# Six-wheel tethered pipe inspection crawler with camera lift

## Who needs it
Drainage contractors and town sewer crews. They must find cracks, roots and bad joints without sending a person into the pipe.

## What it must do
- Pass through a 300 mm pipe with everything fitted.
- Hold its camera on the pipe's axis in pipes of 450 to 700 mm.
- Light and film pipes up to 2,000 mm.
- Look all round the wall without ever unwinding, and at least 90° to either side of straight ahead.
- Work with the lift taken off, for low pipes.
- Travel at 25 m/min and climb 30°.
- Go down a manhole on a rope.

## Limits
- Length with the lift down: 1,000 mm, including the cable's kink protection.
- Mass: 16 kg.
- Environment: sewage and grit; IP68 at 10 m of water.
- The camera will strike roots and pipe joints. A knock must not break its drives.

## What it must fit
- The existing cable reel: 72 V DC, 5 A. Video and commands share the supply pair.
- The reel's cable: 7 mm across, aramid-reinforced, four cores.
- Power drawn at the crawler: 335 W at most.
- A stuck crawler is pulled out by this cable, with up to 2,000 N along it.

## Business
- Volume: 300 a year.
- Build cost: €6,000 at most.
- Tooling: €20,000 at most for the whole product, so that the first year can carry it.
- Processes and suppliers are open.

**Design reasoning**

## What the pipe asks for

1. **Load cases.** I size for 18 kg, since the mass limit looks tight.
   - Climbing 30° takes 18 × 9.81 × sin 30° = 88 N.
   - Recovery pulls 2,000 N through the tail.
   - Ten metres of water press with 0.1 MPa.
   - The lift carries about 2.5 kg of head and floodlight.
   - For a knock I take 180 N, the crawler's weight, sideways on the head's nose.

2. **Wheels.** Tyres are 135 mm across on axles 160 mm apart, and the crawler is 217 mm wide. In a 300 mm pipe the tyres' lowest points stay about 30 mm above the invert. Everything above them has to fit what is left, which governs the lift.

## Six driven wheels from two motors

3. **One motor per side.** Six wheel motors would need six gearheads and six sets of leads. Two motors steer by their speed difference. Each is 108 mm long and 42 mm across, and the bay is 58 mm wide, so they can lie neither crosswise nor side by side. One lies ahead of the middle axle and one behind it. Each turns its axle through hardened mitre gears rated 17 N m, against a peak of 10.

4. **Gears to the end axles.** A single idler between 26-tooth gears of module 1.25 would be 160 − 32.5 = 127.5 mm across, and the chassis is 80 mm high. Three 34-tooth idlers fill the same gap and keep all wheels turning one way. A chain would need tensioning in a sealed case. If one wheel takes the whole peak, a tooth carries 10 / 0.01625 = 615 N. The gears are therefore 16MnCr5, case-hardened.

5. **Thrust and speed.** Two drives of 6.5 N m give 2 × 6.5 / 0.0675 = 193 N against 88. At 75 rpm the tyres run 32 m/min.

## Raising a camera that must also lie low

6. **Parallelogram lift.** From a 450 to a 700 mm pipe the camera's axis must rise from 206 to 338 mm above the tyres' footing, so it needs 132 mm of travel. A one-stage mast of that stroke on a roof 116 mm above the floor would stand at least 248 mm high when lowered. A 300 mm pipe leaves 270, which is too little for the mast's foot and the overlap of its tubes as well. A single arm would tip the camera as it rises. Two pairs of links, 288 mm long, fold over the body and keep the head level. From 6° to 60° the camera's axis goes from 173 to 392 mm above the tyres' footing.

7. **Worm drive.** At the bottom, head and floodlight alone need 2.5 × 9.81 × 0.288 × cos 6° = 7.0 N m. Two 40 N gas struts with a lever of 70 mm return at least 5.6 N m there. The drive is rated 14 N m. A module 1.5 worm on 18 mm has a lead angle of 4.8°, so it should hold without a brake. The steel worm runs on a bronze sector.

8. **Slipping before breaking.** The sector sits on a tolerance ring that slips at 25 N m. A sensor that reads a magnet on the shaft, past the ring, finds a slip. The motor then runs the arm against a stop and slips the ring back.

## Looking all round

9. **Endless roll, then tilt.** A fork turns on a hollow stainless spindle with a slip ring; the camera tilts ±105° in the fork. The side knock loads the roll bearing nearer the nose with 180 × 134 / 16 = 1.5 kN, against a static rating of 2.2 kN. Small 0.25 N m gearmotors drive both axes:
   - Roll: 68/12 gives 1.4 N m before losses, rated 0.7. A 1.7 kg head standing 15 mm off its axis needs 0.25.
   - Tilt: 72/12 gives 1.5 N m before losses, rated 0.9.
   - Tolerance rings slip at 1.1 and 1.4 N m.

10. **One port, twice.** Body and lift have the same 30 mm port with a 19-pole contact insert. The head therefore plugs into either, and one M4 screw locks it.

11. **Floodlight.** Ten collimated LEDs stand on a 134 mm circle round the camera's port.

## Pulling out by the cable

12. **Load path past the contacts.** The aramid fibres are cast in a stainless cone that bears inside the plug, so cores and contacts stay slack. The pull goes on through an M30 × 1.5 sleeve, the stainless tail link and two shoulder screws. Each screw bears on 3 mm of the aluminium knuckle: 1,000 / (6 × 3) = 56 MPa on average. The pull acts 3 mm outside the knuckle, so it also bends the screws; that sum is still to be done. Four M4 screws then take 500 N each in a straight pull.

## Keeping water out within the tooling budget

13. **Housings from billet.** Dies for the chassis, covers and head housings would overrun €20,000, and 300 sets a year wouldn't repay them. Housings are milled from 6061-T6 and most are anodised. That also gives flat seal faces and bearing seats in one piece. Only tyre and boot get moulds.

14. **Seals.** Covers close on O-rings in milled grooves, and wheel and lift shafts run in double-lipped seals; the axles' lands are hardened. Body and head are filled with dry air to 0.5 bar, and pressure sensors watch for leaks.

15. **Power and leads.** A bought converter makes 24 V. Drives at peak (254 W), lift (30 W), floodlight (8 W) and the 12 V rail (24 W) add up to 316 W, or about 335 W with its loss. A 5 mm cable runs up the links. The camera's leads lie in an S-shaped loop in the right cheek, with slack for the whole tilt.

## How the pieces are made
- **Milled aluminium:** chassis, covers, lift base, carrier, floodlight, fork and camera housings, rear links.
- **Turned:** rims, hubs, axles, spindle, plug parts, pivots and acetal bushes. The axles' seal lands are hardened and ground.
- **Laser-cut, some bent:** bail, lattice links, tray, guard, strut plates.
- **Hobbed:** wheel gears and the head's fine gears. The worm is turned; the sector's gaps are milled.
- **Moulded:** tyre onto its rim, and the cable boot.
- **Bought:** motors, mitre gears, bearings, seals, struts, slip ring, cameras, converter, modem, connectors.

## Order of assembly and service
1. Slide the axles with their gears and bearings into the chassis.
2. From below, bring each motor into mesh; fit idlers and side covers.
3. Fit port and tail, then the tray with its boards; close hatch and lid; hang the bail.
4. Build the lift drive into its base from below, close the sole and slide the base into the body's port.
5. Add links, struts, carrier and floodlight.
6. Build the camera, close the fork round it, and put the roll unit in last, with its leads plugged first.
7. Plug in the head, fit the wheels and connect the cable.
8. Run the lift to its top stop, fill with air and test under water.

In service, a wheel comes off with one screw, and so does the head.

## Check against the brief
- **300 mm pipe:** met; about 40 mm stays free above the camera guard with the lift down.
- **Camera on the axis, 450 to 700 mm:** met; the lift reaches lower and higher than both ends need.
- **Picture in 2,000 mm pipes:** to be tested.
- **Viewing range:** met; endless roll, ±105° tilt.
- **Use without the lift:** met, by the shared port.
- **25 m/min:** met at rated speed; 32 on the full tyre, 28 in a 300 mm pipe, where the tyres ride on their shoulders at a radius of 60 mm.
- **30° climb:** met for torque. Grip needs a friction of 0.58, and more with the cable's drag, to be tested on wet pipe; if the tyres slip, they need a softer rubber.
- **Rope lowering:** a bail is fitted; how the crawler hangs is to be tested.
- **1,000 mm length:** met; 885 mm with the camera straight ahead, 897 mm at the worst tilt.
- **16 kg:** missed. I estimate 18.1 kg; solid housings and steel gears are the price of few tools. Before release, chassis, side covers, lift base, carrier and floodlight must be pocketed to shed 2.1 kg; whether their walls can give that much and still stand 10 m of water has to be worked out, and the extra milling adds to the build cost. The model still lacks these pockets.
- **IP68 at 10 m:** to be tested. The weakest seal is under the camera's lamp pane, which must be thicker if it leaks: creep may leave only 15 % squeeze.
- **Sewage and grit:** to be tested; acetal shields guard the axle seals. Rims, camera bezel and the lift base's sole are bare aluminium and must be anodised, which isn't in the model yet.
- **Knocks:** to be tested; three slipping tolerance rings protect the gears of lift, roll and tilt.
- **Reel supply and 335 W:** to be measured; the power sum just meets it, with nothing to spare, if the converter loses no more than 19 W. Otherwise the drives' peak current must be cut.
- **Reel's cable:** met for size; the plug has a 7.2 mm bore and four poles. Video and commands share the supply pair through a power-line modem, to be tried with the drives running.
- **2,000 N recovery:** not shown; the screws' bending must be worked out, and their seats deepened if they yield, before it is tested. The cast anchor and the tail's shoulder screws, which the pull also bends, decide it.
- **€6,000 and €20,000:** not costed; quotes for the parts and both moulds are needed before release. Billet housings save tooling but raise the build cost; two motors for six wheels and bought drives lower it.
- **Other weak spots:** the worm holds only while friction stays above tan 4.8° = 0.08, so vibration must be tried; if the lift creeps, its motor needs a brake. After a slip the lift must run onto a stop before it has its full travel again.

design.py (build123d, millimetres) builds the pieces and their assembly, and ends with product, the parts list, where each made piece names the folder of its shop programs. Its other words: bodies: what moves as one, the first standing still; joins: how the copies of a body hold; joints: a tree, each at 0 in the pose drawn; stops: copies that meet at the end of a range; loops: pins that close a linkage; couples: gears, screws, belts and cables; rolls: how it runs on the floor; cables: drawn only; order: each copy with the way it comes from, and how far; show: about six seconds of the product at work; along: threaded on before the wire is fixed; yearly: how many are made in a year; spec: the ratings, loads, sizes and flows of such a product; drives: what moves each axis; tools: tool points with their payload; tolerances: datums, sizes and fits that matter, by piece. Part 1 of 5:

FILE: design.py
"""Tethered six-wheel pipe inspection crawler with camera lift, floodlight and pan-and-tilt head."""

from functools import cache
from math import acos, asin, atan2, cos, degrees, hypot, pi, radians, sin, sqrt, tan
from typing import Callable, NamedTuple

from build123d import *


SUB, KEEP = Mode.SUBTRACT, Mode.INTERSECT
UP, DOWN = (Align.CENTER, Align.CENTER, Align.MIN), (Align.CENTER, Align.CENTER, Align.MAX)
FORE, AFT, LEFT, RIGHT, TOP, UNDER = (-1, 0, 0), (1, 0, 0), (0, -1, 0), (0, 1, 0), (0, 0, 1), (0, 0, -1)
BOTH = (-1, 1)


def at(x, y, z, way=TOP):
    """A place whose z axis points that way."""
    return Plane((x, y, z), x_dir=(0, 1, 0) if way[0] and not way[2] else Vector(0, 1, 0).cross(Vector(way)) if way[0] else (1, 0, 0), z_dir=way).location


def polar(r, angle):
    return r * cos(radians(angle)), r * sin(radians(angle))


class Screws(NamedTuple):
    """A set of like screws. places: under the heads; grip: from there to the tapped face."""
    standard: str
    d: float
    length: float
    grip: float
    places: list

    def seen_from(self, frame):
        return self._replace(places=[frame.inverse() * p for p in self.places])

    def on(self, *frames):
        return self._replace(places=[f * p for f in frames for p in self.places])


class Seal(NamedTuple):
    """An O-ring in a face groove, round an outline on the face at that place."""
    place: Location
    outline: Callable
    cord: float
    land: float = 1.1  # between the groove and the room that it seals


# ---- Standard sizes: ISO 261 threads, ISO 273 holes, ISO 4762 heads, ISO 15 bearings
CAP, SUNK, BUTTON, HEX, GRUB = "ISO4762", "ISO10642", "ISO7380", "ISO4017", "ISO4026"
PITCH = {1.6: 0.35, 2: 0.4, 2.5: 0.45, 3: 0.5, 4: 0.7, 5: 0.8, 6: 1, 8: 1.25, 10: 1, 12: 1.5, 16: 1, 30: 1.5, 36: 1}
CLEAR = {1.6: 1.8, 2: 2.4, 2.5: 2.9, 3: 3.4, 4: 4.5, 5: 5.5, 6: 6.6}
HEAD = {1.6: 3, 2: 3.8, 2.5: 4.5, 3: 5.5, 4: 7, 5: 8.5}
SOCKET = {1.6: 1.5, 2: 1.5, 2.5: 2, 3: 2.5, 4: 3, 5: 4, 8: 6}
BEARINGS = {6001: (12, 17.1, 28, 8), 6902: (15, 19.2, 28, 7), 608: (8, 12.5, 22, 7), 708: (8, 12.5, 22, 7), 686: (6, 8.2, 13, 5),
            6803: (17, 19.9, 26, 5), 6901: (12, 15.8, 24, 6)}  # bore, inner ring, outside, width
PRESS, JOURNAL = 0.01, 0.003  # a seat M7 is so much under its outer ring, a journal k5 so much over its inner ring a side
SLIDING = (6001, 6902, 708, 686, 6803, 6901)  # these are pressed on their shafts first, and their outer rings slide into seats H7
SEAT = {number: outside if number in SLIDING else round(outside - PRESS, 2) for number, (_, _, outside, _) in BEARINGS.items()}
GROOVE = {2: (2.7, 1.5), 1.5: (2.1, 1.15)}  # width and depth for each O-ring cord
EDGE_BREAK = 0.3  # on milled edges that a hand meets

# ---- Wheels. Side frames have x along the body, y up and z outward from the middle plane.
TYRE_R, AXLE_PITCH, LUGS = 67.5, 160, 24
AXLES = (-AXLE_PITCH, 0, AXLE_PITCH)
BODY = Pos(0, 0, TYRE_R)
SIDES = (BODY * Rot(90, 0, 0), BODY * Rot(0, 0, 180) * Rot(90, 0, 0))
RIM_R, RIM_IN, RIM_DISH, RIM_WEB, RIM_OUT = 41.3, 76, 81, 85, 108
TYRE_IN, TREAD_OUT, TYRE_OUT, SIDEWALL_R, TREAD_DEEP = 78, 89.5, 107.5, 49, 5
HUB_IN, HUB_OUT, HUB_D, HUB_FLANGE = 71, 87.5, 20, 40
AXLE_D, AXLE_SEAT, AXLE_END, KEY = 12, 15, 87, 4
GEAR_KEY, WHEEL_KEY, MITRE_KEY = (40.2, 48.2), (72, 84), (19, 31)  # DIN 6885 keys
SEAL_LAND = (59, 69)  # here the axles are hardened for their seals
HUB_SCREWS = Screws(SUNK, 3, 6, HUB_OUT - RIM_WEB, [at(*polar(15.8, a), HUB_OUT) for a in (30, 150, 270)])

# ---- Chassis, about the middle axle
NOSE_X, TAIL_X, HALF_W, BELLY, SILL, ROOF, CHASSIS_BEVEL = -186, 192, 50, -32, 42, 48, 0.6
LID_X, LID_RIM = (-138, 172), 36.5
BAY_HALF, BAY_X, BAY_TOP, HATCH_X, HATCH_HALF, HATCH_T = 29, (-156, 178), 37, (-167, 190), 46, 4
OPENING_X, BAY_R, MOUTH_HALF, MOUTH_Z, LEDGE_X, LEDGE_T = (-128, 165), 8.5, 34, 23, 154, 4
PORT_Z, PORT_D, PORT_DEEP, PORT_GROOVE = 20, 30, 22, (33.8, 3.2)  # the camera port, alike on body and lift
TAIL_Z, GLAND_D, VALVE_Z = 11, 10, -20
GEAR_M, AXLE_TEETH, IDLER_TEETH, GEAR_IN, GEAR_W, CASE_FLOOR, CASE_SUMP = 1.25, 26, 34, 41, 8, 40, 32
IDLER_STEP, PIN_D, DOWEL_D = GEAR_M * IDLER_TEETH, 7, 4
IDLERS = [s * (AXLE_PITCH / 2 + k * IDLER_STEP) for s in BOTH for k in (-1, 0, 1)]
COVER_HALF, COVER_END, COVER_OUT, COVER_BOSS, COVER_LEDGE = 30.5, 185, 60, 70, 14
COVER_SCREWS = Screws(CAP, 4, 12, 5, [at(x, s * 25.5, HALF_W + 5) for s in BOTH
                                      for x in (*AXLES, *(e * (AXLE_PITCH / 2 + k * IDLER_STEP / 2) for e in BOTH for k in BOTH))])
COVER_DOWELS = [at(s * 141, -25, HALF_W) for s in BOTH]  # one in a hole of the cover, one in a slot
LID_SCREWS = Screws(CAP, 4, 10, 2.5, [at(-130 + 73.25 * k, s * 46.5, SILL + 2.5) for s in BOTH for k in range(5)])
HATCH_STATIONS = (-150, -95, -20, 53, 107, 178)  # between the idlers' pockets and beside the cover screws, so that the holes stay blind
HATCH_SCREWS = Screws(SUNK, 4, 10, HATCH_T, [at(x, s * 41, BELLY - HATCH_T, UNDER) for s in BOTH for x in HATCH_STATIONS])
PORT_RING_D, PORT_RING_T, REGISTER_X = 52, 4, NOSE_X + 1  # the ring is centred in a register that is bored with the port
PORT_RING = at(REGISTER_X, 0, PORT_Z, FORE)
PORT_SCREWS = Screws(SUNK, 3, 10, PORT_RING_T, [at(REGISTER_X - PORT_RING_T, y * 10.8, PORT_Z + z * 18.6, FORE) for y in BOTH for z in BOTH])
BUMPER_HOLES = [at(NOSE_X, s * y, z, FORE) for s in BOTH for y, z in ((34.5, 19.5), (20, -13))]
PORT_LOCK = Screws(CAP, 4, 25, 12, [at(NOSE_X + 8, 0, -16, UNDER)])  # it locks the lift or the head in the body's port
LOCK_FLAT_R, LOCK_FLAT_Z = 5.5, -21  # a flat in the sloping chin, on which the lock screw's counterbore starts square

# ---- Contact inserts of the ports, about the middle of their seats. A peg at the top clocks each in its seat, a pin at the bottom in its mate
INSERT_D, INSERT_L, INSERT_FLANGE, INSERT_HEAD, INSERT_R, PEG_D, POLE_PITCH = 13, 8, 26.5, 3, 9.5, 2.5, 2.3
INSERT_SCREWS = Screws(SUNK, 3, 8, INSERT_HEAD, [at(s * INSERT_R, 0, INSERT_HEAD) for s in BOTH])


def upright(x, z, way):
    """A place on the middle plane whose z axis points fore or aft, and whose y axis points up."""
    return at(x, 0, z, way) * Rot(0, 0, 180 * (way == FORE))


BODY_PORT, NOSE_TIP = upright(NOSE_X + PORT_DEEP, PORT_Z, FORE), NOSE_X + PORT_DEEP - 2 * INSERT_HEAD

# ---- Wheel drives. Each bracket is screwed up against two pads in the bay, and two dowels place it
MITRE_M, MITRE_TEETH, MITRE_FACE, MITRE_BACK, MITRE_APEX = 2, 20, 9, 22.8, 4
MITRE_FRONT, MITRE_END, PINION_END, DRIVE_SHAFT_D = MITRE_KEY[0] - MITRE_APEX, MITRE_KEY[1] - MITRE_APEX, 35.5, 10  # from the cones' apex
BRACKET_X, BRACKET_Y, DRIVE_D, DRIVE_L, DRIVE_PILOT = (-MITRE_BACK - 15, -MITRE_BACK), (-22.5, 17), 42, 108, 22
PAD_X, PAD_IN, PAD_HOLES, SMALL_DOWEL, MITRE_SHIM = (23, 45), 20, 24.5, 3, (AXLE_D, 17, 1)
DRIVE_MOTOR = Pos(BRACKET_X[0], 0, MITRE_APEX) * Rot(0, 90, 0)
MITRE_WHEEL = Pos(0, 0, MITRE_APEX)
MITRE_PINION = MITRE_WHEEL * Rot(0, -90, 0) * Rot(0, 0, 180 / MITRE_TEETH)
MITRE_SCREWS = Screws(GRUB, 3, 3, 0, [at(-32, -DRIVE_SHAFT_D / 2 - 3, MITRE_APEX, LEFT)])
DRIVE_SCREWS = Screws(CAP, 3, 16, 11, [at(*polar(18, a), 11) for a in (45, 135, 225, 315)])
BRACKET_SCREWS = Screws(CAP, 4, 45, BRACKET_Y[1] - BRACKET_Y[0], [at(-33, BRACKET_Y[0], s * PAD_HOLES, LEFT) for s in BOTH])
BRACKET_DOWELS = [at(-26.5, MOUTH_Z, s * PAD_HOLES, RIGHT) for s in BOTH]

# ---- Electronics bay
TRAY_X, TRAY_HALF, TRAY_T, SPACER, BOARD_T = (-124, 164), 28.5, 3, 3, 1.6
TRAY_TOP = MOUTH_Z + TRAY_T
TRAY_SCREWS = Screws(SUNK, 3, 8, TRAY_T, [at(x * 41, y * PAD_HOLES, TRAY_TOP) for x in BOTH for y in BOTH])
LEDGE_SCREWS = Screws(CAP, 3, 6, TRAY_T, [at(159.5, s * 19, TRAY_TOP) for s in BOTH])  # the converter's heat goes this way into the chassis
BRAKE_RESISTOR, RESISTOR_SIZE = at(133, -20.4, MOUTH_Z, UNDER), (21, 16, 5)  # TO-247, about its screw
RESISTOR_SCREW = Screws(CAP, 3, 8, RESISTOR_SIZE[2], [BRAKE_RESISTOR * Pos(0, 0, RESISTOR_SIZE[2])])
MAIN_L, MAIN_W, MAIN_X = 132, 54, 9
MAIN_HOLES = [(x * 61, y * 22.5) for x in BOTH for y in BOTH]
MAIN_PEGS = [(-61.42, 11), (-61.42, -3.64), (-61.42, -11.36), (61.42, 2), (61.42, -11)]  # for Micro-Fit 3.0 sockets
BRAKE_PLUG = (60.5, 12.7)  # JST XH, on the board
MAIN_BOARD = Pos(MAIN_X, 0, TRAY_TOP + SPACER)
MAIN_SCREWS = Screws(CAP, 3, 8, SPACER + BOARD_T, [MAIN_BOARD * Pos(x, y, BOARD_T) for x, y in MAIN_HOLES])
MODEM, CONVERTER = (-98, 48, 36, 10), (124, 58, 37, 12.7)  # middle, length, width, height; the converter is a quarter brick
MODULE_EAR, MODULE_INSET = 9, 5.4  # a quarter brick's holes lie 47.2 x 26.2 apart
MODULE_SCREWS = Screws(CAP, 3, 5, 2, [at(x + i * (l / 2 - MODULE_INSET), j * (w / 2 - MODULE_INSET), TRAY_TOP + 2) for x, l, w, _ in (MODEM, CONVERTER) for i in BOTH for j in BOTH])

# ---- Tail and lifting bail
TAIL_PIVOT, TAIL_DROOP, KNUCKLE_R, KNUCKLE_HALF, KNUCKLE_T, TAIL_HALF = 245, 3, 14, 15, 6, 21
TAIL_SINK = 3  # the pivot screws' shoulders stand so deep in the knuckle, to bear the tether's pull
TAIL = BODY * Pos(TAIL_PIVOT, 0, TAIL_Z) * Rot(0, TAIL_DROOP, 0)
TAIL_FLOOR, TAIL_LEN, TAIL_BORE, SLEEVE_THREAD, BOOT_FROM, BOOT_LEN, TETHER_D = 37.5, 62, 22, 30, 100, 131, 7
SOCKET_D, SOCKET_L, LEAD_D, GROMMET_END, POT_FROM, PLUG_TIP = 16, 11, 4, 20.2, 22, TAIL_FLOOR + 2.5
PLUG_END, TETHER_GLAND_D, TETHER_GLAND_L, ANCHOR_D, ANCHOR_X, JACKET_END = BOOT_FROM + 22, 12, 8, 14, (70, 95), 91
PLUG_FLANGE = TAIL_LEN - 7 - 3.2 * PITCH[SLEEVE_THREAD]
KNUCKLE_SCREWS = Screws(CAP, 4, 12, KNUCKLE_T, [at(TAIL_X + KNUCKLE_T, y * 21, TAIL_Z + z * 13, AFT) for y in BOTH for z in BOTH])
BAIL_PIVOT, BAIL_IN, BAIL_T, BAIL_H, BAIL_EYE, BAIL_LEG, BAIL_BEND, BAIL_R = (-89, 37.5), 54.4, 5, 10, 7, 363, 60, 8
BAIL = BODY * Pos(BAIL_PIVOT[0], 0, BAIL_PIVOT[1])
BAIL_UP = 100  # past centre, so that it stays up while the crawler hangs in a manhole
BAIL_PLAY = 0.5  # at each end of each bush, as the bail's width scatters in bending
PIVOT_D, PIVOT_SHOULDER, PIVOT_THREAD, BUSH_D, PIVOT_PLATE = 8, 10, 8, 10, (33, 12, 3)
PLATE_OWN_SCREWS = Screws(SUNK, 3, 8, PIVOT_PLATE[2], [at(s * 12, 0, PIVOT_PLATE[2]) for s in BOTH])
PIVOT_PLATE_SCREWS = PLATE_OWN_SCREWS.on(*(at(BAIL_PIVOT[0], s * HALF_W, BAIL_PIVOT[1], (0, s, 0)) for s in BOTH))

# ---- Lift base, about the roof of the chassis
DECK = BODY * Pos(0, 0, ROOF)
BASE_X, BASE_HALF, RIDGE_HALF, RIDGE_X = (-215, 187), 26, 17.3, -160
STEP_X, STEP_Z, DECK_Z, RIDGE_Z, SHOULDER_Z = -190, 10.5, 25.5, 45.5, 12.5
SKIRT_GAP, BLEND_R, BLEND_END, NOSE_RECESS = 0.3, 1, -30, 1.5  # the skirt clears the roof, so that the lift stands on its sole alone
LIFT_PIVOT, BARREL_R, PLINTH_HALF = (108, 52.5), 19, 29
LATTICE_PIVOT, STRUT_PIVOT, STRUT_Y = (52, 18.5), (11, 18.5), 23.6
SOLE_T, SOLE_X, SOLE_HALF, ROOM_X, ROOM_HALF = 4, (-186, 185.3), 24.3, (-176, 178), (12.5, 14.5)
FOOT_Y = 23
FOOT_SCREWS = Screws(CAP, 4, 10, SOLE_T, [at(x, s * FOOT_Y, SOLE_T) for s in BOTH for x in (-178, -97, -16, 39)])
FOOT_BOLTS = Screws(HEX, 4, 10, SOLE_T, [at(160, s * SOLE_HALF, SOLE_T) for s in BOTH])  # turned from the side with a ring spanner
SOLE_SCREWS = Screws(SUNK, 3, 8, SOLE_T, [at(x, s * 20.4, 0, UNDER) for s in BOTH for x in (-140, -57, 26, 100, 140)])
NOSE_MID, NOSE_WAY_Z, NOSE_BEVEL = (BASE_X[0] + STEP_X) / 2, 18, 1
NOSE_SCREWS = Screws(CAP, 3, 12, 7, [at(x, s * 19.3, STEP_Z + 7) for s in BOTH for x in (-209.5, -194.5)])
NOSE_PLUG = Screws(GRUB, 8, 8, 0, [at(BASE_X[0], 0, NOSE_WAY_Z, FORE)])
NOSE_SEAT, NOSE_LOCK = upright(NOSE_TIP, PORT_Z - ROOF, AFT), Pos(0, 0, -ROOF) * PORT_LOCK.places[0] * Pos(0, 0, -21)
STRUT_PLATE_T = 4
STRUT_PLATE_HOLES = [(25.5, z) for z in (19, 29, 39)]
STRUT_PLATE_SCREWS = Screws(BUTTON, 3, 8, STRUT_PLATE_T, [at(x, s * (BASE_HALF + STRUT_PLATE_T), z, (0, s, 0)) for s in BOTH for x, z in STRUT_PLATE_HOLES])
ANGLE_X, ANGLE_W, ANGLE_T, ANGLE_H, ANGLE_FOOT, ANGLE_HOLES, ANGLE_FOOT_HOLE = 180, 11, 2, 32, 14, (14, 25), 9.5
ANGLE_SCREWS = Screws(BUTTON, 3, 6, ANGLE_T, [at(ANGLE_X, s * (BASE_HALF + ANGLE_T), z, (0, s, 0)) for s in BOTH for z in ANGLE_HOLES])
ANGLE_FOOT_SCREWS = Screws(CAP, 4, 8, ANGLE_T, [at(ANGLE_X, s * (BASE_HALF + ANGLE_FOOT_HOLE), ANGLE_T) for s in BOTH])
GLAND_LEAN = 35
LIFT_GLAND = Pos(49, 0, 53.5) * Rot(0, -GLAND_LEAN, 0)
CORES_D, CORES_BEND, CORES_SWING = 4, 12.5, 28  # the lift cable's cores as a bundle, the radius of their bow under the gland, and its turn to the motor's side
TERMINALS = (-61, 30, 20, 14)  # middle, length, width, height
REAR_CAMERA, REAR_CAMERA_D = at(BASE_X[1], 0, 26, AFT), 16

# ---- Lift drive: a self-locking worm. Its sector sits on a tolerance ring, which slips at 25 N m. The worm can give 36 N m, and the arm has stops of its own
# (the buffers below, the stop lever above), so a run to either end slips the ring back and no travel is lost
WORM_M, WORM_D, WORM_LEN, SECTOR_TEETH, SECTOR_KEPT, SECTOR_W, SECTOR_HUB = 1.5, 18, 24, 34, 7, 14, 12.5
WORM_LEAD, SECTOR_R, TOOTH = pi * WORM_M, WORM_M * SECTOR_TEETH / 2, 360 / SECTOR_TEETH
WORM_CENTRES, LIFT_CLUTCH = SECTOR_R + WORM_D / 2, (16, 17.5, 12)  # the ring's shaft, bore and width
WORM_Z = LIFT_PIVOT[1] - WORM_CENTRES
FRAME_X, FRAME_HALF, FRAME_H, WORM_SEATS, END_T, WORM_SHIM = (62, 146), 14, 13, (71, 138.5), 4, (16, 22, 0.5)
LIFT_SHAFT_D, LIFT_SQUARE, LIFT_BEARING_Y, LIFT_MOTOR_D, LIFT_MOTOR_L, LIFT_TANG = 12, 8, 12.5, 22, 92, (6, 3.5, 6)  # the tang's shaft, thickness and length
FRAME_SCREWS = Screws(CAP, 3, 30, 2 * FRAME_H - 3.2, [at(x, s * 10.4, WORM_Z - FRAME_H + 3.2, UNDER) for s in BOTH for x in (80, 128)])
FRAME_DOWELS = [at(x, s * 11, WORM_Z + FRAME_H) for x, s in zip((75, 134), BOTH)]
LIFT_STOP, STOP_DROP, STOP_REACH = 6, 4, 20.5  # at this lift, stop lever and sector land together on a ceiling so far under the shaft, which clocks them
STOP_T, STOP_HUB, STOP_SQUARE, SECTOR_ROOM, SECTOR_TURN = 3, 11.5, 12.5, 11.3, 2.5 * TOOTH
SPACER_Y, MAGNET, MAGNET_SEAT = SECTOR_W / 2 + 0.05, (15, 20, 3), 0.8  # the magnet's bore, outside and width
ARM_SENSOR, SENSOR_SIZE, SENSOR_FOOT = Pos(LIFT_PIVOT[0], -9.3, WORM_Z + FRAME_H), (18, 3.4, 10.5), 2  # it reads the magnet on the shaft, past the clutch
SENSOR_SCREWS = Screws(CAP, 1.6, 5, SENSOR_FOOT, [at(s * 6.8, 0, SENSOR_FOOT) for s in BOTH])
END_SCREWS = Screws(CAP, 2.5, 10, END_T, [at(y * 11, z * 10, END_T) for y in BOTH for z in BOTH])
MOTOR_PLATE, END_PLATE = at(FRAME_X[0], 0, WORM_Z, FORE), at(FRAME_X[1], 0, WORM_Z, AFT)
LIFT_MOTOR, LIFT_MOTOR_PILOT = MOTOR_PLATE * Pos(0, 0, END_T) * Rot(180, 0, 0), 11.5
LIFT_MOTOR_SCREWS = Screws(CAP, 2, 5, END_T - 2.2, [at(*polar(8.5, a), END_T - 2.2) for a in (90, 210, 330)])

# ---- Lift links. Their frames have x along the link, y toward its back and z across the crawler.
LINK_L, LIFT_ANGLE, LIFT_RANGE = 288, 57, (-51, 3)
LINK_IN, LINK_T, LATTICE_IN, LATTICE_T, LATTICE_STAND = 30, 5, 35.5, 3, 8
SLOPE = Plane((0, 0, 0), x_dir=(-cos(radians(LIFT_ANGLE)), 0, sin(radians(LIFT_ANGLE))), z_dir=RIGHT).location
ARM, LATTICE = (DECK * Pos(x, 0, z) * SLOPE for x, z in (LIFT_PIVOT, LATTICE_PIVOT))
LINK_HUB, LINK_EYE, LINK_KNEE, STRUT_EYE, CROSS_BAR = 21.5, 10.5, (55, 26), (250, 7), (195, 11)
BACK_SLOPE = degrees(atan2(LINK_EYE - LINK_KNEE[1], LINK_L - LINK_KNEE[0]))
BACK = Pos(*LINK_KNEE) * Rot(0, 0, BACK_SLOPE)  # the straight back of the rear links
BACK_T, BACK_BEND, BACK_LEGS, BACK_R, BACK_HALF = 2, 8.5, (50, 205), 3, LINK_IN + LINK_T + 0.8
BACK_SCREWS = Screws(BUTTON, 2.5, 6, BACK_T, [at(x, BACK_T, s * (LINK_IN + LINK_T / 2), RIGHT) for s in BOTH for x in (35, 201)])
BAR_SCREWS = Screws(BUTTON, 3, 12, LINK_T, [at(*CROSS_BAR, s * (LINK_IN + LINK_T), (0, 0, s)) for s in BOTH])
SHAFT_WASHER_D, SHAFT_WASHER_T = 19, 2
SHAFT_SCREWS = Screws(CAP, 4, 10, SHAFT_WASHER_T + 0.3, [at(0, 0, s * (LINK_IN + LINK_T + SHAFT_WASHER_T), (0, 0, s)) for s in BOTH])
SECTOR = Plane(ARM.position, x_dir=UNDER, z_dir=RIGHT).location * Rot(0, 0, SECTOR_TURN) * Rot(180, 0, 0)  # a gap between teeth lies over the worm
STRUT_D, STRUT_ROD, STRUT_TUBE, STRUT_EYE_W = 12, 4, 151, 4.4
STRUT_FOOT, STRUT_TOP = (DECK * Pos(STRUT_PIVOT[0], 0, STRUT_PIVOT[1])).position, (ARM * Pos(*STRUT_EYE)).position
STRUT_WAY, STRUT_L = (STRUT_TOP - STRUT_FOOT).normalized(), (STRUT_TOP - STRUT_FOOT).length
STRUTS = [Plane(STRUT_FOOT + (0, s * STRUT_Y, 0), x_dir=RIGHT, z_dir=STRUT_WAY).location for s in BOTH]

# ---- Carrier and floodlight, about the camera's axis in the floodlight's face
TOP_PIVOT = (88, 25.5)
LOW_PIVOT = tuple(t + a - b for t, a, b in zip(TOP_PIVOT, LATTICE_PIVOT, LIFT_PIVOT))
HEAD_AT = Pos((ARM * Pos(LINK_L, 0)).position - (TOP_PIVOT[0], 0, TOP_PIVOT[1]))
CARRIER_X, CARRIER_Z, CHEEK_SEAM, SIDE_T, CARRIER_EAR = (24, 98), (-28, 35.5), 20, 1.5, (97, -22.5)
CARRIER_ROOM, CARRIER_LID, PLUG_L = (68, 32, 26), (68, 42, 47, 3), 38  # middle, length, width (and thickness)
CARRIER_GLAND = at(CARRIER_X[1] - 8, 0, -4, AFT)
CARRIER_PORT, SPINDLE_SEAT = upright(PLUG_L + 2 * INSERT_HEAD, 0, FORE), upright(PLUG_L, 0, AFT)
SPIGOT_X, BODY_LOCK = 19, at(PLUG_L - NOSE_TIP + PORT_LOCK.places[0].position.X, 0, -PORT_D / 2, UNDER)
CARRIER_LID_SCREWS = Screws(SUNK, 2.5, 8, CARRIER_LID[3], [at(CARRIER_LID[0], s * 19.2, CARRIER_Z[1] + CARRIER_LID[3]) for s in BOTH])
EAR_SCREWS = Screws(BUTTON, 3, 8, SIDE_T, [at(CARRIER_EAR[0], s * BASE_HALF, CARRIER_EAR[1], (0, s, 0)) for s in BOTH])
FLOOD_Z, FLOOD_R, FLOOD_TOP, FLOOD_X, FLOOD_ROOM = -17, 83, 28, (4, 21), 5
LAMP_R, LAMP_ANGLES, LENS_D = 67, (12, 36, 60, 84, 109), 22


def on_disc(r, angles):
    """Places (y, z) to both sides, at angles from the bottom of the floodlight."""
    return [(s * r * sin(radians(a)), FLOOD_Z - r * cos(radians(a))) for s in BOTH for a in angles]


LAMPS = on_disc(LAMP_R, LAMP_ANGLES)
FLOOD_SCREWS = Screws(CAP, 2.5, 6, 1.4, [at(2.6, y, z, FORE) for y, z in (*on_disc(78.5, (24, 72)), *((s * y, z) for s in BOTH for y, z in ((38, -25), (49, 20.5))))])
FLOOD_BACK_SCREWS = Screws(CAP, 2.5, 8, 3, [at(CARRIER_X[0], y, z, AFT) for y, z in (*on_disc(79.5, (12, 48, 96)), (-45, 25.5), (45, 25.5))])
FLOOD_MOUNT_SCREWS = Screws(CAP, 3, 8, 3, [at(FLOOD_X[1], y * 17, z * 16.5, FORE) for y in BOTH for z in BOTH])
FLOOD_WAY = (8.5, -19.5)  # for the lamps' wires
FLOOD_BOARD = at(FLOOD_X[1], 0, 0, FORE) * Rot(0, 0, 180)
GUARD_X, GUARD_T, GUARD_R, GUARD_FOOT, GUARD_SLOT, LATCH_H, LATCH_X = 4, 1.5, 56, 19, (8.3, 42, 11, 16), 6.5, 12.5
LATCH_TOP = FLOOD_TOP + GUARD_T + LATCH_H
LATCH_SCREWS = Screws(CAP, 3, 10, LATCH_H + GUARD_T - 3, [at(LATCH_X, s * 33, LATCH_TOP - 3) for s in BOTH])
LOCK_SCREW = Screws(CAP, 4, 25, LATCH_H + GUARD_T, [at(LATCH_X, 0, LATCH_TOP)])

# ---- Fork. Its side frames have x along the head and z outward.
FORK_SIDES = (Rot(90, 0, 0), Rot(-90, 0, 0))
BLOCK_X, BLOCK_HALF, BLOCK_TOP, BLOCK_BORE, COLLAR_D, COLLAR_X = (-53, -13), 28.5, 38, 52, 63, -0.5
ARM_T, CHEEK_X, CHEEK_HALF, CHEEK_R = 3, -143, 32, 46
CHEEK_IN, CHEEK_NOSE, CHEEK_FLAT, CHEEK_OUT, CHEEK_ROOM = BLOCK_HALF + ARM_T, 35, 40.5, 44.5, 35.8
CHEEK_RAMP, CHEEK_HEEL = ((-124.5, CHEEK_NOSE), (-102, CHEEK_OUT + 1)), ((BLOCK_X[1] - 7, CHEEK_FLAT), (BLOCK_X[1] + 1, CHEEK_FLAT - 5))
FINE_M, PINION_TEETH, ROLL_TEETH, TILT_IDLER_TEETH, TILT_TEETH, FINE_W = 0.5, 12, 68, 76, 72, 3.5
PINION_X = -42
CAP_X = PINION_X - FINE_M * (PINION_TEETH + TILT_IDLER_TEETH) / 2
TILT_X = CAP_X - FINE_M * (TILT_IDLER_TEETH + TILT_TEETH) / 2
CHEEK_SLOPE, CHEEK_BEVEL = ((CAP_X - 16.5, CHEEK_OUT), (CAP_X - 7.5, CHEEK_FLAT)), ((CHEEK_X, CHEEK_NOSE - 1), (CHEEK_X + 1, CHEEK_NOSE))
CAP_D, CAP_T, HEAD_VALVE, CHEEK_BOSS, TILT_RANGE = 33, 3.5, (-35, -14), -36, 105
SPINDLE_D, ROLL_SEATS, ROLL_PLATE_X, ROLL_PLATE_D, BLOCK_FLOOR = 15, (-5.3, -21.3), -21.5, 47, -51
*_, ROLL_BORE, ROLL_W = BEARINGS[6902]  # C0 2.2 kN; a side knock of 180 N on the fork's nose puts 1.5 kN on the front one
ROLL_PLATE_T, ROLL_BOSS_D, ROLL_SHOULDER, ROLL_TEETH_FROM, HEAD_SPACER = 5, 34, 25, 5.2, 10
ROLL_FACE = ROLL_PLATE_X + ROLL_PLATE_T
PINION_BUSH, SHAFT_BUSH, PINION_L, BUSH_HOLE = (4.5, 6.5, 2.5), (3, 4, 2), 6.3, 3.2  # bore, outside, length: a bush to each side of a pinion bears the mesh's load
SMALL_MOTOR, SMALL_PILOT, POST_D, LEAD_SLOT = (12, 10, 29), 4, 10, (-36, 3.6, 9)  # N20; the slot passes the camera lead's plug
LEAD_Y, LEAD_BEND, LEAD_LOOP = 33.8, 4.6, (17, -6)  # the camera's leads in the right cheek: their plane, the bends into it, top and bottom of their loop
ROLL_SEAL_D, ROLL_GROOVE = 17, (20.1, -1.6, -3.6)
SLIP_RING_X, SLIP_RING_D, SLIP_ROTOR_D, SLIP_STUB, DRIVE_TUBE_D = 6, 12.5, 5, 4, 7.5
ROLL_CLUTCH, TILT_CLUTCH = (SPINDLE_D, 16, 8), (8, 9, 3)  # tolerance rings under the roll gear and the tilt gear: shaft, bore, width
CLIP_X, FINE_IN, TRUNNION_BEARING = ROLL_SEATS[1] - ROLL_W - 0.05, 32, 36
ROLL_Z = FINE_M * (PINION_TEETH + ROLL_TEETH) / 2
ROLL_MOTOR, TILT_MOTOR = at(ROLL_PLATE_X, 0, ROLL_Z, AFT), at(PINION_X, 0, BLOCK_HALF) * Rot(0, 0, 90)
ROLL_MOTOR_SCREWS, TILT_MOTOR_SCREWS = (Screws(CAP, 1.6, length, length - 1.8, [at(s * 4.5, 0, length - 1.8) for s in BOTH]) for length in (5, 3))
FORK_DOWELS = [at(-35, s * 27, BLOCK_HALF) for s in BOTH]  # through block, arm and cheek
COLLAR_SCREWS = Screws(CAP, 2.5, 14, 9.5, [at(BLOCK_X[1] + 9.5, *polar(29, a), AFT) for a in (45, 135, 225, 315)])
ROLL_DOWEL = at(ROLL_FACE, *polar(21, 60), FORE)  # it lines up the roll pinion's two bushes
ROLL_BUSH, TILT_BUSH = at(ROLL_SEATS[0] - ROLL_W, 0, ROLL_Z, FORE), at(PINION_X, 0, CHEEK_ROOM, UNDER)
ROLL_PLATE_SCREWS = Screws(CAP, 2.5, 10, ROLL_PLATE_T, [at(ROLL_PLATE_X, *polar(20.5, a), FORE) for a in (33, 147)])
HEAD_BOARD = at(ROLL_PLATE_X - HEAD_SPACER, 0, 0, FORE) * Rot(0, 0, 180)
HEAD_BOARD_HOLES, HEAD_BOARD_R, HEAD_BOARD_TOP = [polar(20, a) for a in (190, 350)], 25, 20
SLIP_SOCKET, VIDEO_SOCKET = (0, 8.6), (-1.5, -7.5)  # JST SH, on the board
BOARD_BACK = ROLL_PLATE_X - HEAD_SPACER - BOARD_T
HEAD_BOARD_SCREWS = Screws(CAP, 2.5, 25, ROLL_PLATE_T + HEAD_SPACER + BOARD_T, [HEAD_BOARD * Pos(x, y, BOARD_T) for x, y in HEAD_BOARD_HOLES])
CHEEK_SCREWS = Screws(CAP, 2.5, 10, 5.5, [at(x, s * 27, BLOCK_HALF + 5.5) for s in BOTH for x in (-47, -23)])
CHEEK_NOSE_SCREWS = Screws(CAP, 1.6, 4, 1.5, [at(x, s * 21, CHEEK_IN + 1.5) for s in BOTH for x in (-137.5, -127.5)])
CAP_SCREW = Screws(SUNK, 3, 8, CAP_T, [at(CAP_X, 0, CHEEK_FLAT + CAP_T)])

# ---- Camera, about its tilt axis
CAMERA = HEAD_AT * Pos(TILT_X, 0, 0)
CAMERA_X, CAMERA_SEAM, CAMERA_R, CAMERA_HALF, PANE_T = (-39, 35), -13, 39, 28, 5
CAMERA_ROOM, BEZEL_FLOOR, GLASS_X, WINDOW_THREAD, LASER_Z = (38, 62), -22.5, -26, 36, 27.9
BEZEL_X, BEZEL_RIM, PANE_R = CAMERA_X[0] + PANE_T, 2, CAMERA_R - 1  # the pane lies so deep in the bezel's rim
TRUNNION_SEAT, TRUNNION_D, TRUNNION_FLANGE = 25, 10, 23
TRUNNION_SCREWS = Screws(CAP, 2, 4, 1, [at(*polar(8.5, a), TRUNNION_SEAT + 1) for a in (60, 180, 300)])
BEZEL_SCREWS = Screws(CAP, 2.5, 20, 15, [at(CAMERA_SEAM - 15, y * 23.5, z * 19, FORE) for y in BOTH for z in BOTH])
PANE_SCREWS = Screws(BUTTON, 2.5, 8, PANE_T - 1.4, [at(CAMERA_X[0] + 1.4, y * 19, z * 28.5, FORE) for y in BOTH for z in BOTH])
LAMP_BOARD, LAMP_FLOOR, LAMP_WAY = (27, 12), BEZEL_X + 4, (10.5, -3.5)
LAMP_BOARDS = [Rot(a, 0, 0) * at(LAMP_FLOOR, 0, LASER_Z, FORE) * Rot(0, 0, 180) for a in (0, 180)]
ZOOM, CRADLE_T, CRADLE_W, CRADLE_L, CRADLE_DROP = (48, 30, 34), 1.5, 19, 42, 10
CRADLE_Z, ZOOM_X = -ZOOM[2] / 2, BEZEL_FLOOR + 4
CRADLE_SCREWS = Screws(CAP, 2, 5, CRADLE_T, [at(BEZEL_FLOOR + CRADLE_T, s * 6.3, CRADLE_Z - 6.8, AFT) for s in BOTH])
ZOOM_SCREWS = Screws(CAP, 2, 5, CRADLE_T, [at(x, 0, CRADLE_Z - CRADLE_T, UNDER) for x in (ZOOM_X + 10.5, ZOOM_X + 32.5)])


# ======== Features that many pieces share. They act on the piece that is being built.

def holes(places, d, deep):
    with Locations(*places):
        Cylinder(d / 2, deep, align=DOWN, mode=SUB)


def stepped(places, *points):
    """A stepped hole through (radius, depth) at each place."""
    half = Plane.XZ * profile((0, -points[0][1]), *((r, -deep) for r, deep in points), (0, -points[-1][1]))
    with Locations(*places):
        add(Solid.revolve(half.face(), 360, Axis.Z), mode=SUB)


def seats(places, d, deep, lead=0.4):
    """Bores with a lead-in."""
    stepped(places, (d / 2 + lead, 0), (d / 2, lead), (d / 2, deep))


def tapped(places, d, engaged):
    """Blind threads, with room for the tap's lead and the drill's run."""
    core, thread, drilled = (d - PITCH[d]) / 2, engaged + 1.5 * PITCH[d], engaged + 3.2 * PITCH[d]
    stepped(places, (d / 2, 0), (d / 2, thread), (core, thread), (core, drilled))


def taps_for(screws, through=0):
    mouths = [p * Pos(0, 0, -screws.grip) for p in screws.places]
    if through:
        holes(mouths, screws.d, through)
    else:
        tapped(mouths, screws.d, screws.length - screws.grip)


def clear_for(screws, sunk=0):
    """Clearance holes, with countersinks, or counterbores of that depth."""
    d, r = screws.d, CLEAR[screws.d] / 2
    if screws.standard == SUNK:
        seat = (1.12 * d, 0), (r, 1.12 * d - r)
    elif sunk:
        seat = (HEAD[d] / 2 + 0.2, -sunk), (HEAD[d] / 2 + 0.2, 0), (r, 0)
    else:
        seat = (r, -5),
    stepped(screws.places, *seat, (r, screws.grip))


def slab(x, y, z, r=0, mode=Mode.ADD):
    """A block between those limits, with upright corners of radius r."""
    with BuildSketch(Plane.XY.offset(min(z))) as plan:
        with Locations((sum(x) / 2, sum(y) / 2)):
            RectangleRounded(x[1] - x[0], y[1] - y[0], r) if r else Rectangle(x[1] - x[0], y[1] - y[0])
    extrude(plan.sketch, abs(z[1] - z[0]), mode=mode)


def prism(plane, outline, start, end, mode=Mode.ADD):
    """An outline on a plane, drawn out between two heights above it."""
    extrude(plane.offset(start).location * outline, end - start, dir=plane.z_dir, mode=mode)


def turned(*points, axis=Axis.Z, mode=Mode.ADD):
    """A body of revolution through (radius, place along the axis)."""
    half = Plane.XZ * profile(*points) if axis == Axis.Z else profile(*(p[::-1] for p in points))
    revolve(half, axis, mode=mode)


def keyway(bore, width, start, end):
    """DIN 6885 keyway in a hub, toward +x."""
    slab((0, bore / 2 + 0.45 * width), (-width / 2, width / 2), (start, end), mode=SUB)


def keyseat(d, width, start, end):
    """DIN 6885 seat in a shaft along z, toward +x."""
    with BuildSketch() as seat:
        with Locations((0, (start + end) / 2)):
            SlotOverall(end - start, width, rotation=90)
    prism(Plane.YZ, seat.sketch, d / 2 - 0.6 * width, d, SUB)


def insert_seat(place, way):
    """For a contact insert, with a way of that depth for its body and wires."""
    holes([place], INSERT_D + 0.1, way)
    holes([place * Pos(0, INSERT_R)], PEG_D + 0.05, 2.5)
    taps_for(INSERT_SCREWS.on(place))


def grown(outline, by):
    edges = outline.face().outer_wire().offset_2d(by).edges()
    return Face(Wire([e if e.geom_type == GeomType.LINE else Edge.make_three_point_arc(e @ 0, e @ 0.5, e @ 1) for e in edges]))


def groove(seal):
    (wide, deep), land = GROOVE[seal.cord], seal.land
    prism(Plane(seal.place), grown(seal.outline(), land + wide) - grown(seal.outline(), land), -deep, 0, SUB)


def seated(seal):
    return seal.place * Pos(0, 0, -GROOVE[seal.cord][1] / 2)


# ======== Outlines

def profile(*points):
    """A polygon of (x, y) or (x, y, corner radius)."""
    with BuildSketch() as sketch:
        with BuildLine():
            Polyline(*(p[:2] for p in points), close=True)
        make_face()
        for x, y, r in (p for p in points if len(p) == 3):
            fillet(sketch.vertices().sort_by_distance((x, y, 0))[0], r)
    return sketch.sketch


def rounded(x, y, r):
    return profile((x[0], y[0], r), (x[1], y[0], r), (x[1], y[1], r), (x[0], y[1], r))


def tapered_slot(a, b):
    """Two circles (x, y, r) and the tangents between them."""
    way, lean = degrees(atan2(b[1] - a[1], b[0] - a[0])), degrees(acos((a[2] - b[2]) / hypot(b[0] - a[0], b[1] - a[1])))
    rim = lambda c, angle: Vector(c[:2]) + Vector(polar(c[2], way + angle))
    with BuildSketch() as sketch:
        with BuildLine():
            ThreePointArc(rim(a, lean), rim(a, 180), rim(a, -lean))
            Line(rim(a, -lean), rim(b, -lean))
            ThreePointArc(rim(b, -lean), rim(b, 0), rim(b, lean))
            Line(rim(b, lean), rim(a, lean))
        make_face()
    return sketch.sketch


def flank(module, teeth, r, backlash):
    """Half the angle of a 20 degree involute tooth at that radius."""
    pitch_r, involute = module * teeth / 2, lambda a: tan(a) - a
    pressure = acos(min(1, pitch_r * cos(radians(20)) / r))
    return degrees((pi * module / 2 - backlash) / 2 / pitch_r + involute(radians(20)) - involute(pressure))


def gear_outline(module, teeth, backlash, pitch_r=None):
    """Involute teeth, one of them on +x."""
    r = module * teeth / 2
    radii, more, edges = (r - 1.25 * module, r, r + module), (pitch_r or r) - r, []
    for k in range(teeth):
        point = lambda i, side, step=0: polar(radii[i] + more, (k + step) * 360 / teeth + side * flank(module, teeth, radii[i], backlash))
        edges += [Edge.make_three_point_arc(point(0, -1), point(1, -1), point(2, -1)), Edge.make_three_point_arc(point(2, -1), point(2, 0), point(2, 1)),
                  Edge.make_three_point_arc(point(2, 1), point(1, 1), point(0, 1)), Edge.make_line(point(0, 1), point(0, -1, 1))]
    return Face(Wire(edges))


@cache
def gear_case():
    with BuildSketch() as sketch:
        for places, teeth in ((AXLES, AXLE_TEETH), (IDLERS, IDLER_TEETH)):
            with Locations(*((x, 0) for x in places)):
                Circle(GEAR_M * (teeth / 2 + 1) + 1)
        fillet([v for v in sketch.vertices() if abs(v.Y) > 1], 9)
    return sketch.sketch


def bay_outline(x, half=BAY_HALF):
    return rounded(x, (-half, half), BAY_R)


@cache
def bracket_pads():
    """The bay's outline, with a pad on each wall for each motor bracket."""
    with BuildSketch() as sketch:
        add(bay_outline((BAY_X[0], LEDGE_X)))
        with Locations(*((x * sum(PAD_X) / 2, y * BAY_HALF) for x in BOTH for y in BOTH)):
            Rectangle(PAD_X[1] - PAD_X[0], 2 * (BAY_HALF - PAD_IN), mode=SUB)
        fillet([v for v in sketch.vertices() if abs(v.X) < PAD_X[1] + 1 and abs(v.Y) > PAD_IN + 1], BAY_R)
    return sketch.sketch


def lift_room():
    narrow, wide = ROOM_HALF
    side = [(ROOM_X[0], narrow, 8.5), (48, narrow, 20), (58, wide, 20), (ROOM_X[1], wide, 8.5)]
    return profile(*((x, -y, r) for x, y, r in side), *side[::-1])


def sole_outline():
    with BuildSketch() as sketch:
        add(rounded(SOLE_X, (-SOLE_HALF, SOLE_HALF), 3))
        with Locations(*((p.position.X, p.position.Y) for p in FOOT_SCREWS.places + FOOT_BOLTS.places)):
            Circle(3.8)
    return sketch.sketch


def carrier_room():
    x, length, width = CARRIER_ROOM
    return rounded((x - length / 2, x + length / 2), (-width / 2, width / 2), 6.5)


def flood_disc(r, top, corner):
    """The floodlight's disc, cut off level at the top."""
    with BuildSketch() as sketch:
        with Locations((0, FLOOD_Z)):
            Circle(r)
        with Locations((0, top)):
            Rectangle(2 * r, r, align=(Align.CENTER, Align.MIN), mode=SUB)
        fillet(sketch.vertices().group_by(Axis.Y)[-1], corner)
    return sketch.sketch


def flood_outline():
    """The body's outline: the disc with an ear at each upper corner."""
    ear, side = 81, FLOOD_Z + sqrt(FLOOD_R ** 2 - 81 ** 2)
    with BuildSketch() as sketch:
        with BuildLine():
            Polyline((ear, side), (ear, 18), (63, FLOOD_TOP), (-63, FLOOD_TOP), (-ear, 18), (-ear, side))
            ThreePointArc((-ear, side), (0, FLOOD_Z - FLOOD_R), (ear, side))
        make_face()
        fillet(sketch.vertices().group_by(Axis.Y)[0], 40)
    return sketch.sketch


def flood_room():
    return flood_disc(73.5, 20, 8)


def cheek_outline():
    return profile((CHEEK_X, -CHEEK_HALF, 7), (BLOCK_X[1], -CHEEK_HALF, 3), (BLOCK_X[1], CHEEK_HALF, 3), (CHEEK_X, CHEEK_HALF, 7))


def cheek_room():
    tip = lambda teeth: FINE_M * (teeth / 2 + 1) + 0.6
    with BuildSketch() as sketch:
        add(tapered_slot((TILT_X, 0, tip(TILT_TEETH)), (CAP_X, 0, tip(TILT_IDLER_TEETH))))
        with Locations(((CAP_X + PINION_X) / 2, 0)):
            SlotCenterToCenter(PINION_X - CAP_X, 2 * tip(TILT_IDLER_TEETH))
    return sketch.sketch


def block_window():
    """The tilt motor stands in one, and the camera's lead passes the other."""
    return rounded((PINION_X - 5.6, PINION_X + 12), (-7, 7), 2.1)


def lamp_outline(margin=0):
    wide, high = (size / 2 + margin for size in LAMP_BOARD)
    return profile((-wide, -high, 2 + margin), (wide, -high, 2 + margin), (wide, high, 5.5 + margin), (-wide, high, 5.5 + margin))


def camera_section(r=CAMERA_R):
    with BuildSketch() as sketch:
        Circle(r)
        Rectangle(2 * CAMERA_HALF, 2 * CAMERA_R + 2, mode=KEEP)
    return sketch.sketch


def camera_room():
    with BuildSketch() as sketch:
        SlotOverall(CAMERA_ROOM[1], CAMERA_ROOM[0], rotation=90)
    return sketch.sketch


def disc(d):
    with BuildSketch() as sketch:
        Circle(d / 2)
    return sketch.sketch


# ---- Face seals
COVER_SEAL = Seal(at(0, 0, HALF_W), gear_case, 2)
LID_SEAL = Seal(at(0, 0, SILL), lambda: bay_outline(OPENING_X, MOUTH_HALF), 2)
HATCH_SEAL = Seal(at(0, 0, BELLY, UNDER), lambda: bay_outline(BAY_X, MOUTH_HALF), 2)
PORT_SEAL = Seal(PORT_RING, lambda: disc(PORT_D + 2.2), 1.5)
SOLE_SEAL = Seal(at(0, 0, SOLE_T), lift_room, 1.5)
NOSE_SEAL = Seal(at(NOSE_MID, 0, STEP_Z), lambda: disc(12), 1.5)
CARRIER_LID_SEAL = Seal(at(0, 0, CARRIER_Z[1]), carrier_room, 1.5)
CARRIER_SEAL = Seal(at(CARRIER_X[0], 0, 0, FORE) * Rot(0, 0, 180), lambda: rounded((-19.8, 19.8), (-22.8, 20.5), 4), 1.5)
FLOOD_SEAL = Seal(at(FLOOD_X[1], 0, 0, AFT), flood_room, 1.5)
CHEEK_SEAL = Seal(at(0, 0, CHEEK_IN, UNDER), cheek_room, 1.5)
ARM_SEAL = Seal(at(0, 0, BLOCK_HALF), block_window, 1.5)
BEZEL_SEAL = Seal(at(CAMERA_SEAM, 0, 0, AFT), camera_room, 1.5)
GLASS_SEAL = Seal(at(GLASS_X, 0, 0, FORE), lambda: disc(26), 1.5)
PANE_SEAL = Seal(upright(BEZEL_X, LASER_Z, FORE), lambda: lamp_outline(0.3), 1.5, 0.6)

# ======== Chassis

def make_chassis():
    with BuildPart() as part:
        prism(Plane.XZ, profile((NOSE_X, -19), (NOSE_X + 13, BELLY), (TAIL_X, BELLY), (TAIL_X, ROOF), (LID_X[1], ROOF), (LID_X[1], SILL),
                                (LID_X[0], SILL), (LID_X[0], ROOF), (NOSE_X, ROOF)), -HALF_W, HALF_W)
        lid_seat = part.edges().filter_by_position(Axis.X, *LID_X).filter_by_position(Axis.Z, SILL, ROOF)
        chin = part.edges().filter_by(Axis.Y).filter_by_position(Axis.X, NOSE_X, 0).filter_by_position(Axis.Z, BELLY, 0)
        chamfer(part.edges() - lid_seat - chin, CHASSIS_BEVEL)
        prism(Plane.XY, tapered_slot((PORT_LOCK.places[0].position.X, 0, LOCK_FLAT_R), (NOSE_X, 0, LOCK_FLAT_R)), BELLY, LOCK_FLAT_Z, SUB)
        prism(Plane.XY, bay_outline(BAY_X, MOUTH_HALF), BELLY, -MOUTH_Z, SUB)
        prism(Plane.XY, bay_outline(BAY_X), BELLY, BRACKET_Y[1], SUB)
        prism(Plane.XY, bay_outline((PAD_X[1] + 2 * BAY_R, BAY_X[1])), BELLY, MOUTH_Z - LEDGE_T, SUB)
        prism(Plane.XY, bracket_pads(), BELLY, MOUTH_Z, SUB)
        prism(Plane.XY, bay_outline((BAY_X[0], -PAD_X[1] - 2 * BAY_R)), BELLY, BAY_TOP, SUB)
        prism(Plane.XY, bay_outline(OPENING_X, MOUTH_HALF), MOUTH_Z, SILL, SUB)
        taps_for(LEDGE_SCREWS, through=LEDGE_T)
        sides = [BODY.inverse() * side for side in SIDES]
        for side in sides:
            prism(Plane(side), gear_case(), CASE_FLOOR, HALF_W, SUB)
        for seal in (LID_SEAL, HATCH_SEAL, PORT_SEAL, *(COVER_SEAL._replace(place=side * COVER_SEAL.place) for side in sides)):
            groove(seal)
        with BuildSketch(*(Plane(side).offset(CASE_SUMP) for side in sides)):
            with Locations(*((s * AXLE_PITCH / 2, 0) for s in BOTH)):
                SlotCenterToCenter(2 * IDLER_STEP, 30)
        extrude(amount=CASE_FLOOR - CASE_SUMP, mode=SUB)
        with Locations(*(side * Pos(x, 0, CASE_FLOOR) for side in sides for x in IDLERS)):
            Cylinder(20, CASE_FLOOR - CASE_SUMP, align=DOWN, mode=SUB)
        bosses = [side * Pos(x, 0, CASE_FLOOR + 2) for side in sides for x in IDLERS]
        with Locations(*bosses):
            Cylinder(6, CASE_FLOOR + 2 - CASE_SUMP, align=DOWN)
        seats(bosses, PIN_D, 10)
        outside, width = SEAT[6001], BEARINGS[6001][3]
        stepped([side * Pos(x, 0, CASE_FLOOR) for side in sides for x in AXLES], (outside / 2 + 0.4, 0), (outside / 2, 0.4), (outside / 2, width), (11.5, width), (11.5, width + 1))
        holes([side * Pos(0, 0, CASE_FLOOR) for side in sides], 23, CASE_FLOOR - BAY_HALF)
        seats([side * p for side in sides for p in COVER_DOWELS], DOWEL_D, 6.6, 0.3)
        pad = MOUTH_Z - BRACKET_Y[1]
        holes([side * p for side in sides for p in BRACKET_DOWELS], SMALL_DOWEL, pad)
        taps_for(BRACKET_SCREWS.on(*sides), through=pad)
        taps_for(TRAY_SCREWS, through=pad)
        on_roof = [s.seen_from(DECK.inverse() * BODY) for s in (FOOT_SCREWS, ANGLE_FOOT_SCREWS)]
        for screws in (LID_SCREWS, HATCH_SCREWS, PORT_SCREWS, KNUCKLE_SCREWS, on_roof[0]._replace(places=on_roof[0].places[::4]), on_roof[1], COVER_SCREWS.on(*sides),
                       PIVOT_PLATE_SCREWS):
            taps_for(screws)
        tapped([at(BAIL_PIVOT[0], s * HALF_W, BAIL_PIVOT[1], (0, s, 0)) for s in BOTH], 6, PIVOT_THREAD)
        tapped(BUMPER_HOLES, 4, 6)
        holes([at(NOSE_X, 0, PORT_Z, FORE)], PORT_RING_D, REGISTER_X - NOSE_X)
        seats([PORT_RING], PORT_D, NOSE_X + PORT_DEEP - REGISTER_X, 0.3)
        insert_seat(BODY_PORT, INSERT_L)
        clear_for(PORT_LOCK, sunk=16)
        taps_for(PORT_LOCK, through=10)
        holes([at(TAIL_X, 0, TAIL_Z, AFT)], GLAND_D, TAIL_X - BAY_X[1])
        holes([at(TAIL_X, 0, VALVE_Z, AFT)], 8, TAIL_X - BAY_X[1])
    return part.part


def make_lid():
    with BuildPart() as part:
        slab((LID_X[0] + 0.2, LID_X[1] - 0.2), (-HALF_W, HALF_W), (SILL, ROOF))
        chamfer(part.edges().group_by(Axis.Z)[-1].filter_by(Axis.X), 1)
        prism(Plane.XY, grown(bay_outline(OPENING_X), -0.2), LID_RIM, SILL)
        slab((OPENING_X[0] + 3, OPENING_X[1] - 10.5), (-19.2, 19.2), (LID_RIM, ROOF - 2.5), 5.5, SUB)
        clear_for(LID_SCREWS)
        for head in (p.position for p in LID_SCREWS.places):
            prism(Plane.XY, tapered_slot((head.X, head.Y, 4), (head.X, 1.2 * head.Y, 4)), head.Z, ROOF, SUB)
        for screws in (FOOT_SCREWS._replace(places=[p for p in FOOT_SCREWS.places if p.position.X > LID_X[0]]), FOOT_BOLTS):
            taps_for(screws.seen_from(DECK.inverse() * BODY))
    return part.part


def make_hatch():
    with BuildPart() as part:
        slab(HATCH_X, (-HATCH_HALF, HATCH_HALF), (BELLY - HATCH_T, BELLY), 8)
        chamfer(part.edges().group_by(Axis.Z)[0], EDGE_BREAK)
        prism(Plane.XY, bay_outline(BAY_X, MOUTH_HALF), BELLY - 1.5, BELLY, SUB)
        clear_for(HATCH_SCREWS)
    return part.part


def make_side_cover():
    with BuildPart() as part:
        slab((-COVER_END, COVER_END), (-COVER_HALF, COVER_HALF), (HALF_W, COVER_OUT), 12)
        slab((-COVER_END, COVER_END), (COVER_LEDGE, COVER_HALF), (COVER_OUT - 1, COVER_OUT), mode=SUB)
        with Locations(*((x, 0, HALF_W) for x in AXLES)):
            Cylinder(17, COVER_BOSS - HALF_W, align=UP)
        inside = [at(x, 0, HALF_W, UNDER) for x in AXLES]
        seats(inside, SEAT[6902], 1.1 + BEARINGS[6902][3])
        holes(inside, 21, COVER_BOSS - HALF_W)
        seats([at(x, 0, COVER_BOSS) for x in AXLES], 24, 9.5)
        holes([at(x, 0, HALF_W, UNDER) for x in IDLERS], 40, 7)
        clear_for(COVER_SCREWS, sunk=6)
        seats([COVER_DOWELS[0] * Rot(180, 0, 0)], DOWEL_D, 5, 0.3)
        with BuildSketch(Plane(COVER_DOWELS[1])):
            SlotCenterToCenter(1, DOWEL_D + 0.04)
        extrude(amount=5, mode=SUB)
    return part.part


def make_port_ring():
    r = PORT_RING_D / 2 - 0.01
    with BuildPart() as part:
        turned((15.3, 0), (r - 0.2, 0), (r, 0.2), (r, PORT_RING_T - 0.5), (r - 0.5, PORT_RING_T), (15.8, PORT_RING_T), (15.3, PORT_RING_T - 0.5))
        holes([at(0, 0, PORT_GROOVE[1])], *PORT_GROOVE)
        clear_for(PORT_SCREWS.seen_from(PORT_RING))
    return part.part


def make_motor_bracket():
    with BuildPart() as part:
        prism(Plane.YZ, rounded(BRACKET_Y, (0.5 - BAY_HALF, BAY_HALF - 0.5), 0.5), *BRACKET_X)
        front = DRIVE_MOTOR * Pos(0, 0, BRACKET_X[1] - BRACKET_X[0])
        seats([DRIVE_MOTOR * Rot(180, 0, 0)], DRIVE_PILOT, 15, 0.3)
        seats([front], SEAT[6803], BEARINGS[6803][3], 0.3)
        clear_for(DRIVE_SCREWS.on(DRIVE_MOTOR), sunk=5)
        clear_for(BRACKET_SCREWS)
        holes([MITRE_SCREWS.places[0] * Pos(0, 0, 15)], 4, 15)
        for x, _, z in (p.position for p in BRACKET_DOWELS):  # the bracket slides into mesh until the ends of these slots meet the dowels
            prism(Plane.XZ, tapered_slot((x, z, SMALL_DOWEL / 2 + 0.02), (BRACKET_X[1] + 1, z, SMALL_DOWEL / 2 + 0.02)), -BRACKET_Y[1], 3.3 - BRACKET_Y[1], SUB)
    return part.part


def make_tray():
    with BuildPart() as part:
        slab(TRAY_X, (-TRAY_HALF, TRAY_HALF), (MOUTH_Z, TRAY_TOP), 9)
        for x in (MAIN_X - MAIN_L / 2 - 9, MAIN_X + MAIN_L / 2 + 9):
            for s in BOTH:
                slab((x - 7, x + 7), sorted((s * 7, s * 24)), (MOUTH_Z, TRAY_TOP), 4, SUB)
        clear_for(LEDGE_SCREWS)
        clear_for(TRAY_SCREWS)
        for screws in (MAIN_SCREWS, MODULE_SCREWS, RESISTOR_SCREW):
            taps_for(screws, through=TRAY_T)
    return part.part


def make_main_board():
    with BuildPart() as part:
        slab((-MAIN_L / 2, MAIN_L / 2), (-MAIN_W / 2, MAIN_W / 2), (0, BOARD_T))
        holes([at(x, y, BOARD_T) for x, y in MAIN_HOLES], 3.2, BOARD_T)
        holes([at(x, y, BOARD_T) for x, y in MAIN_PEGS], 3, BOARD_T)
    return part.part


# ======== Axles, gears and wheels

def axle_body(*inner_end):
    """What all axles have: gear seat, collar, bearing and seal seat, keyed wheel seat."""
    r, seat, collar = AXLE_D / 2, AXLE_SEAT / 2 + JOURNAL, GEAR_IN + GEAR_W
    turned(*inner_end, (r + JOURNAL, collar), (9, collar), (9, collar + 2), (seat, collar + 2), (seat, HUB_IN - 1), (seat - 0.5, HUB_IN), (r - 0.02, HUB_IN),
           (r - 0.02, AXLE_END - 0.5), (r - 0.5, AXLE_END), (0, AXLE_END))
    keyseat(AXLE_D, KEY, GEAR_KEY[0] - KEY / 2, GEAR_KEY[1] + KEY / 2)
    keyseat(AXLE_D, KEY, *WHEEL_KEY)
    tapped([at(0, 0, AXLE_END)], 5, 8)


def make_axle():
    end = CASE_FLOOR - BEARINGS[6001][3]
    with BuildPart() as part:
        axle_body((0, end), (AXLE_D / 2 - 0.5, end), (AXLE_D / 2 + JOURNAL, end + 0.5))
    return part.part


def make_drive_axle():
    r, clip, end = AXLE_D / 2 - 0.01, MITRE_KEY[0], MITRE_KEY[0] - 2.6
    with BuildPart() as part:
        axle_body((0, end), (r - 0.5, end), (r, end + 0.5), (r, clip - 1.1), (5.75, clip - 1.1), (5.75, clip), (r, clip), (r, MITRE_KEY[1]), (AXLE_D / 2 + JOURNAL, MITRE_KEY[1] + 0.5))
        keyseat(AXLE_D, KEY, end - KEY / 2, MITRE_KEY[1] + KEY / 2)
    return part.part


def make_axle_gear():
    with BuildPart() as part:
        prism(Plane.XY, gear_outline(GEAR_M, AXLE_TEETH, 0.08), GEAR_IN, GEAR_IN + GEAR_W)
        prism(Plane.XY, disc(17), CASE_FLOOR, GEAR_IN)
        prism(Plane.XY, disc(AXLE_D), CASE_FLOOR, GEAR_IN + GEAR_W, SUB)
        keyway(AXLE_D, KEY, CASE_FLOOR, GEAR_IN + GEAR_W)
    return part.part


def make_idler_gear():
    with BuildPart() as part:
        prism(Plane.XY, gear_outline(GEAR_M, IDLER_TEETH, 0.08), 0, GEAR_W)
        seats([at(0, 0, GEAR_W)], SEAT[608], BEARINGS[608][3])
        holes([at(0, 0, GEAR_W)], 18, GEAR_W)
        holes([at(*polar(15.2, a), GEAR_W) for a in range(0, 360, 45)], 4.5, GEAR_W)
    return part.part
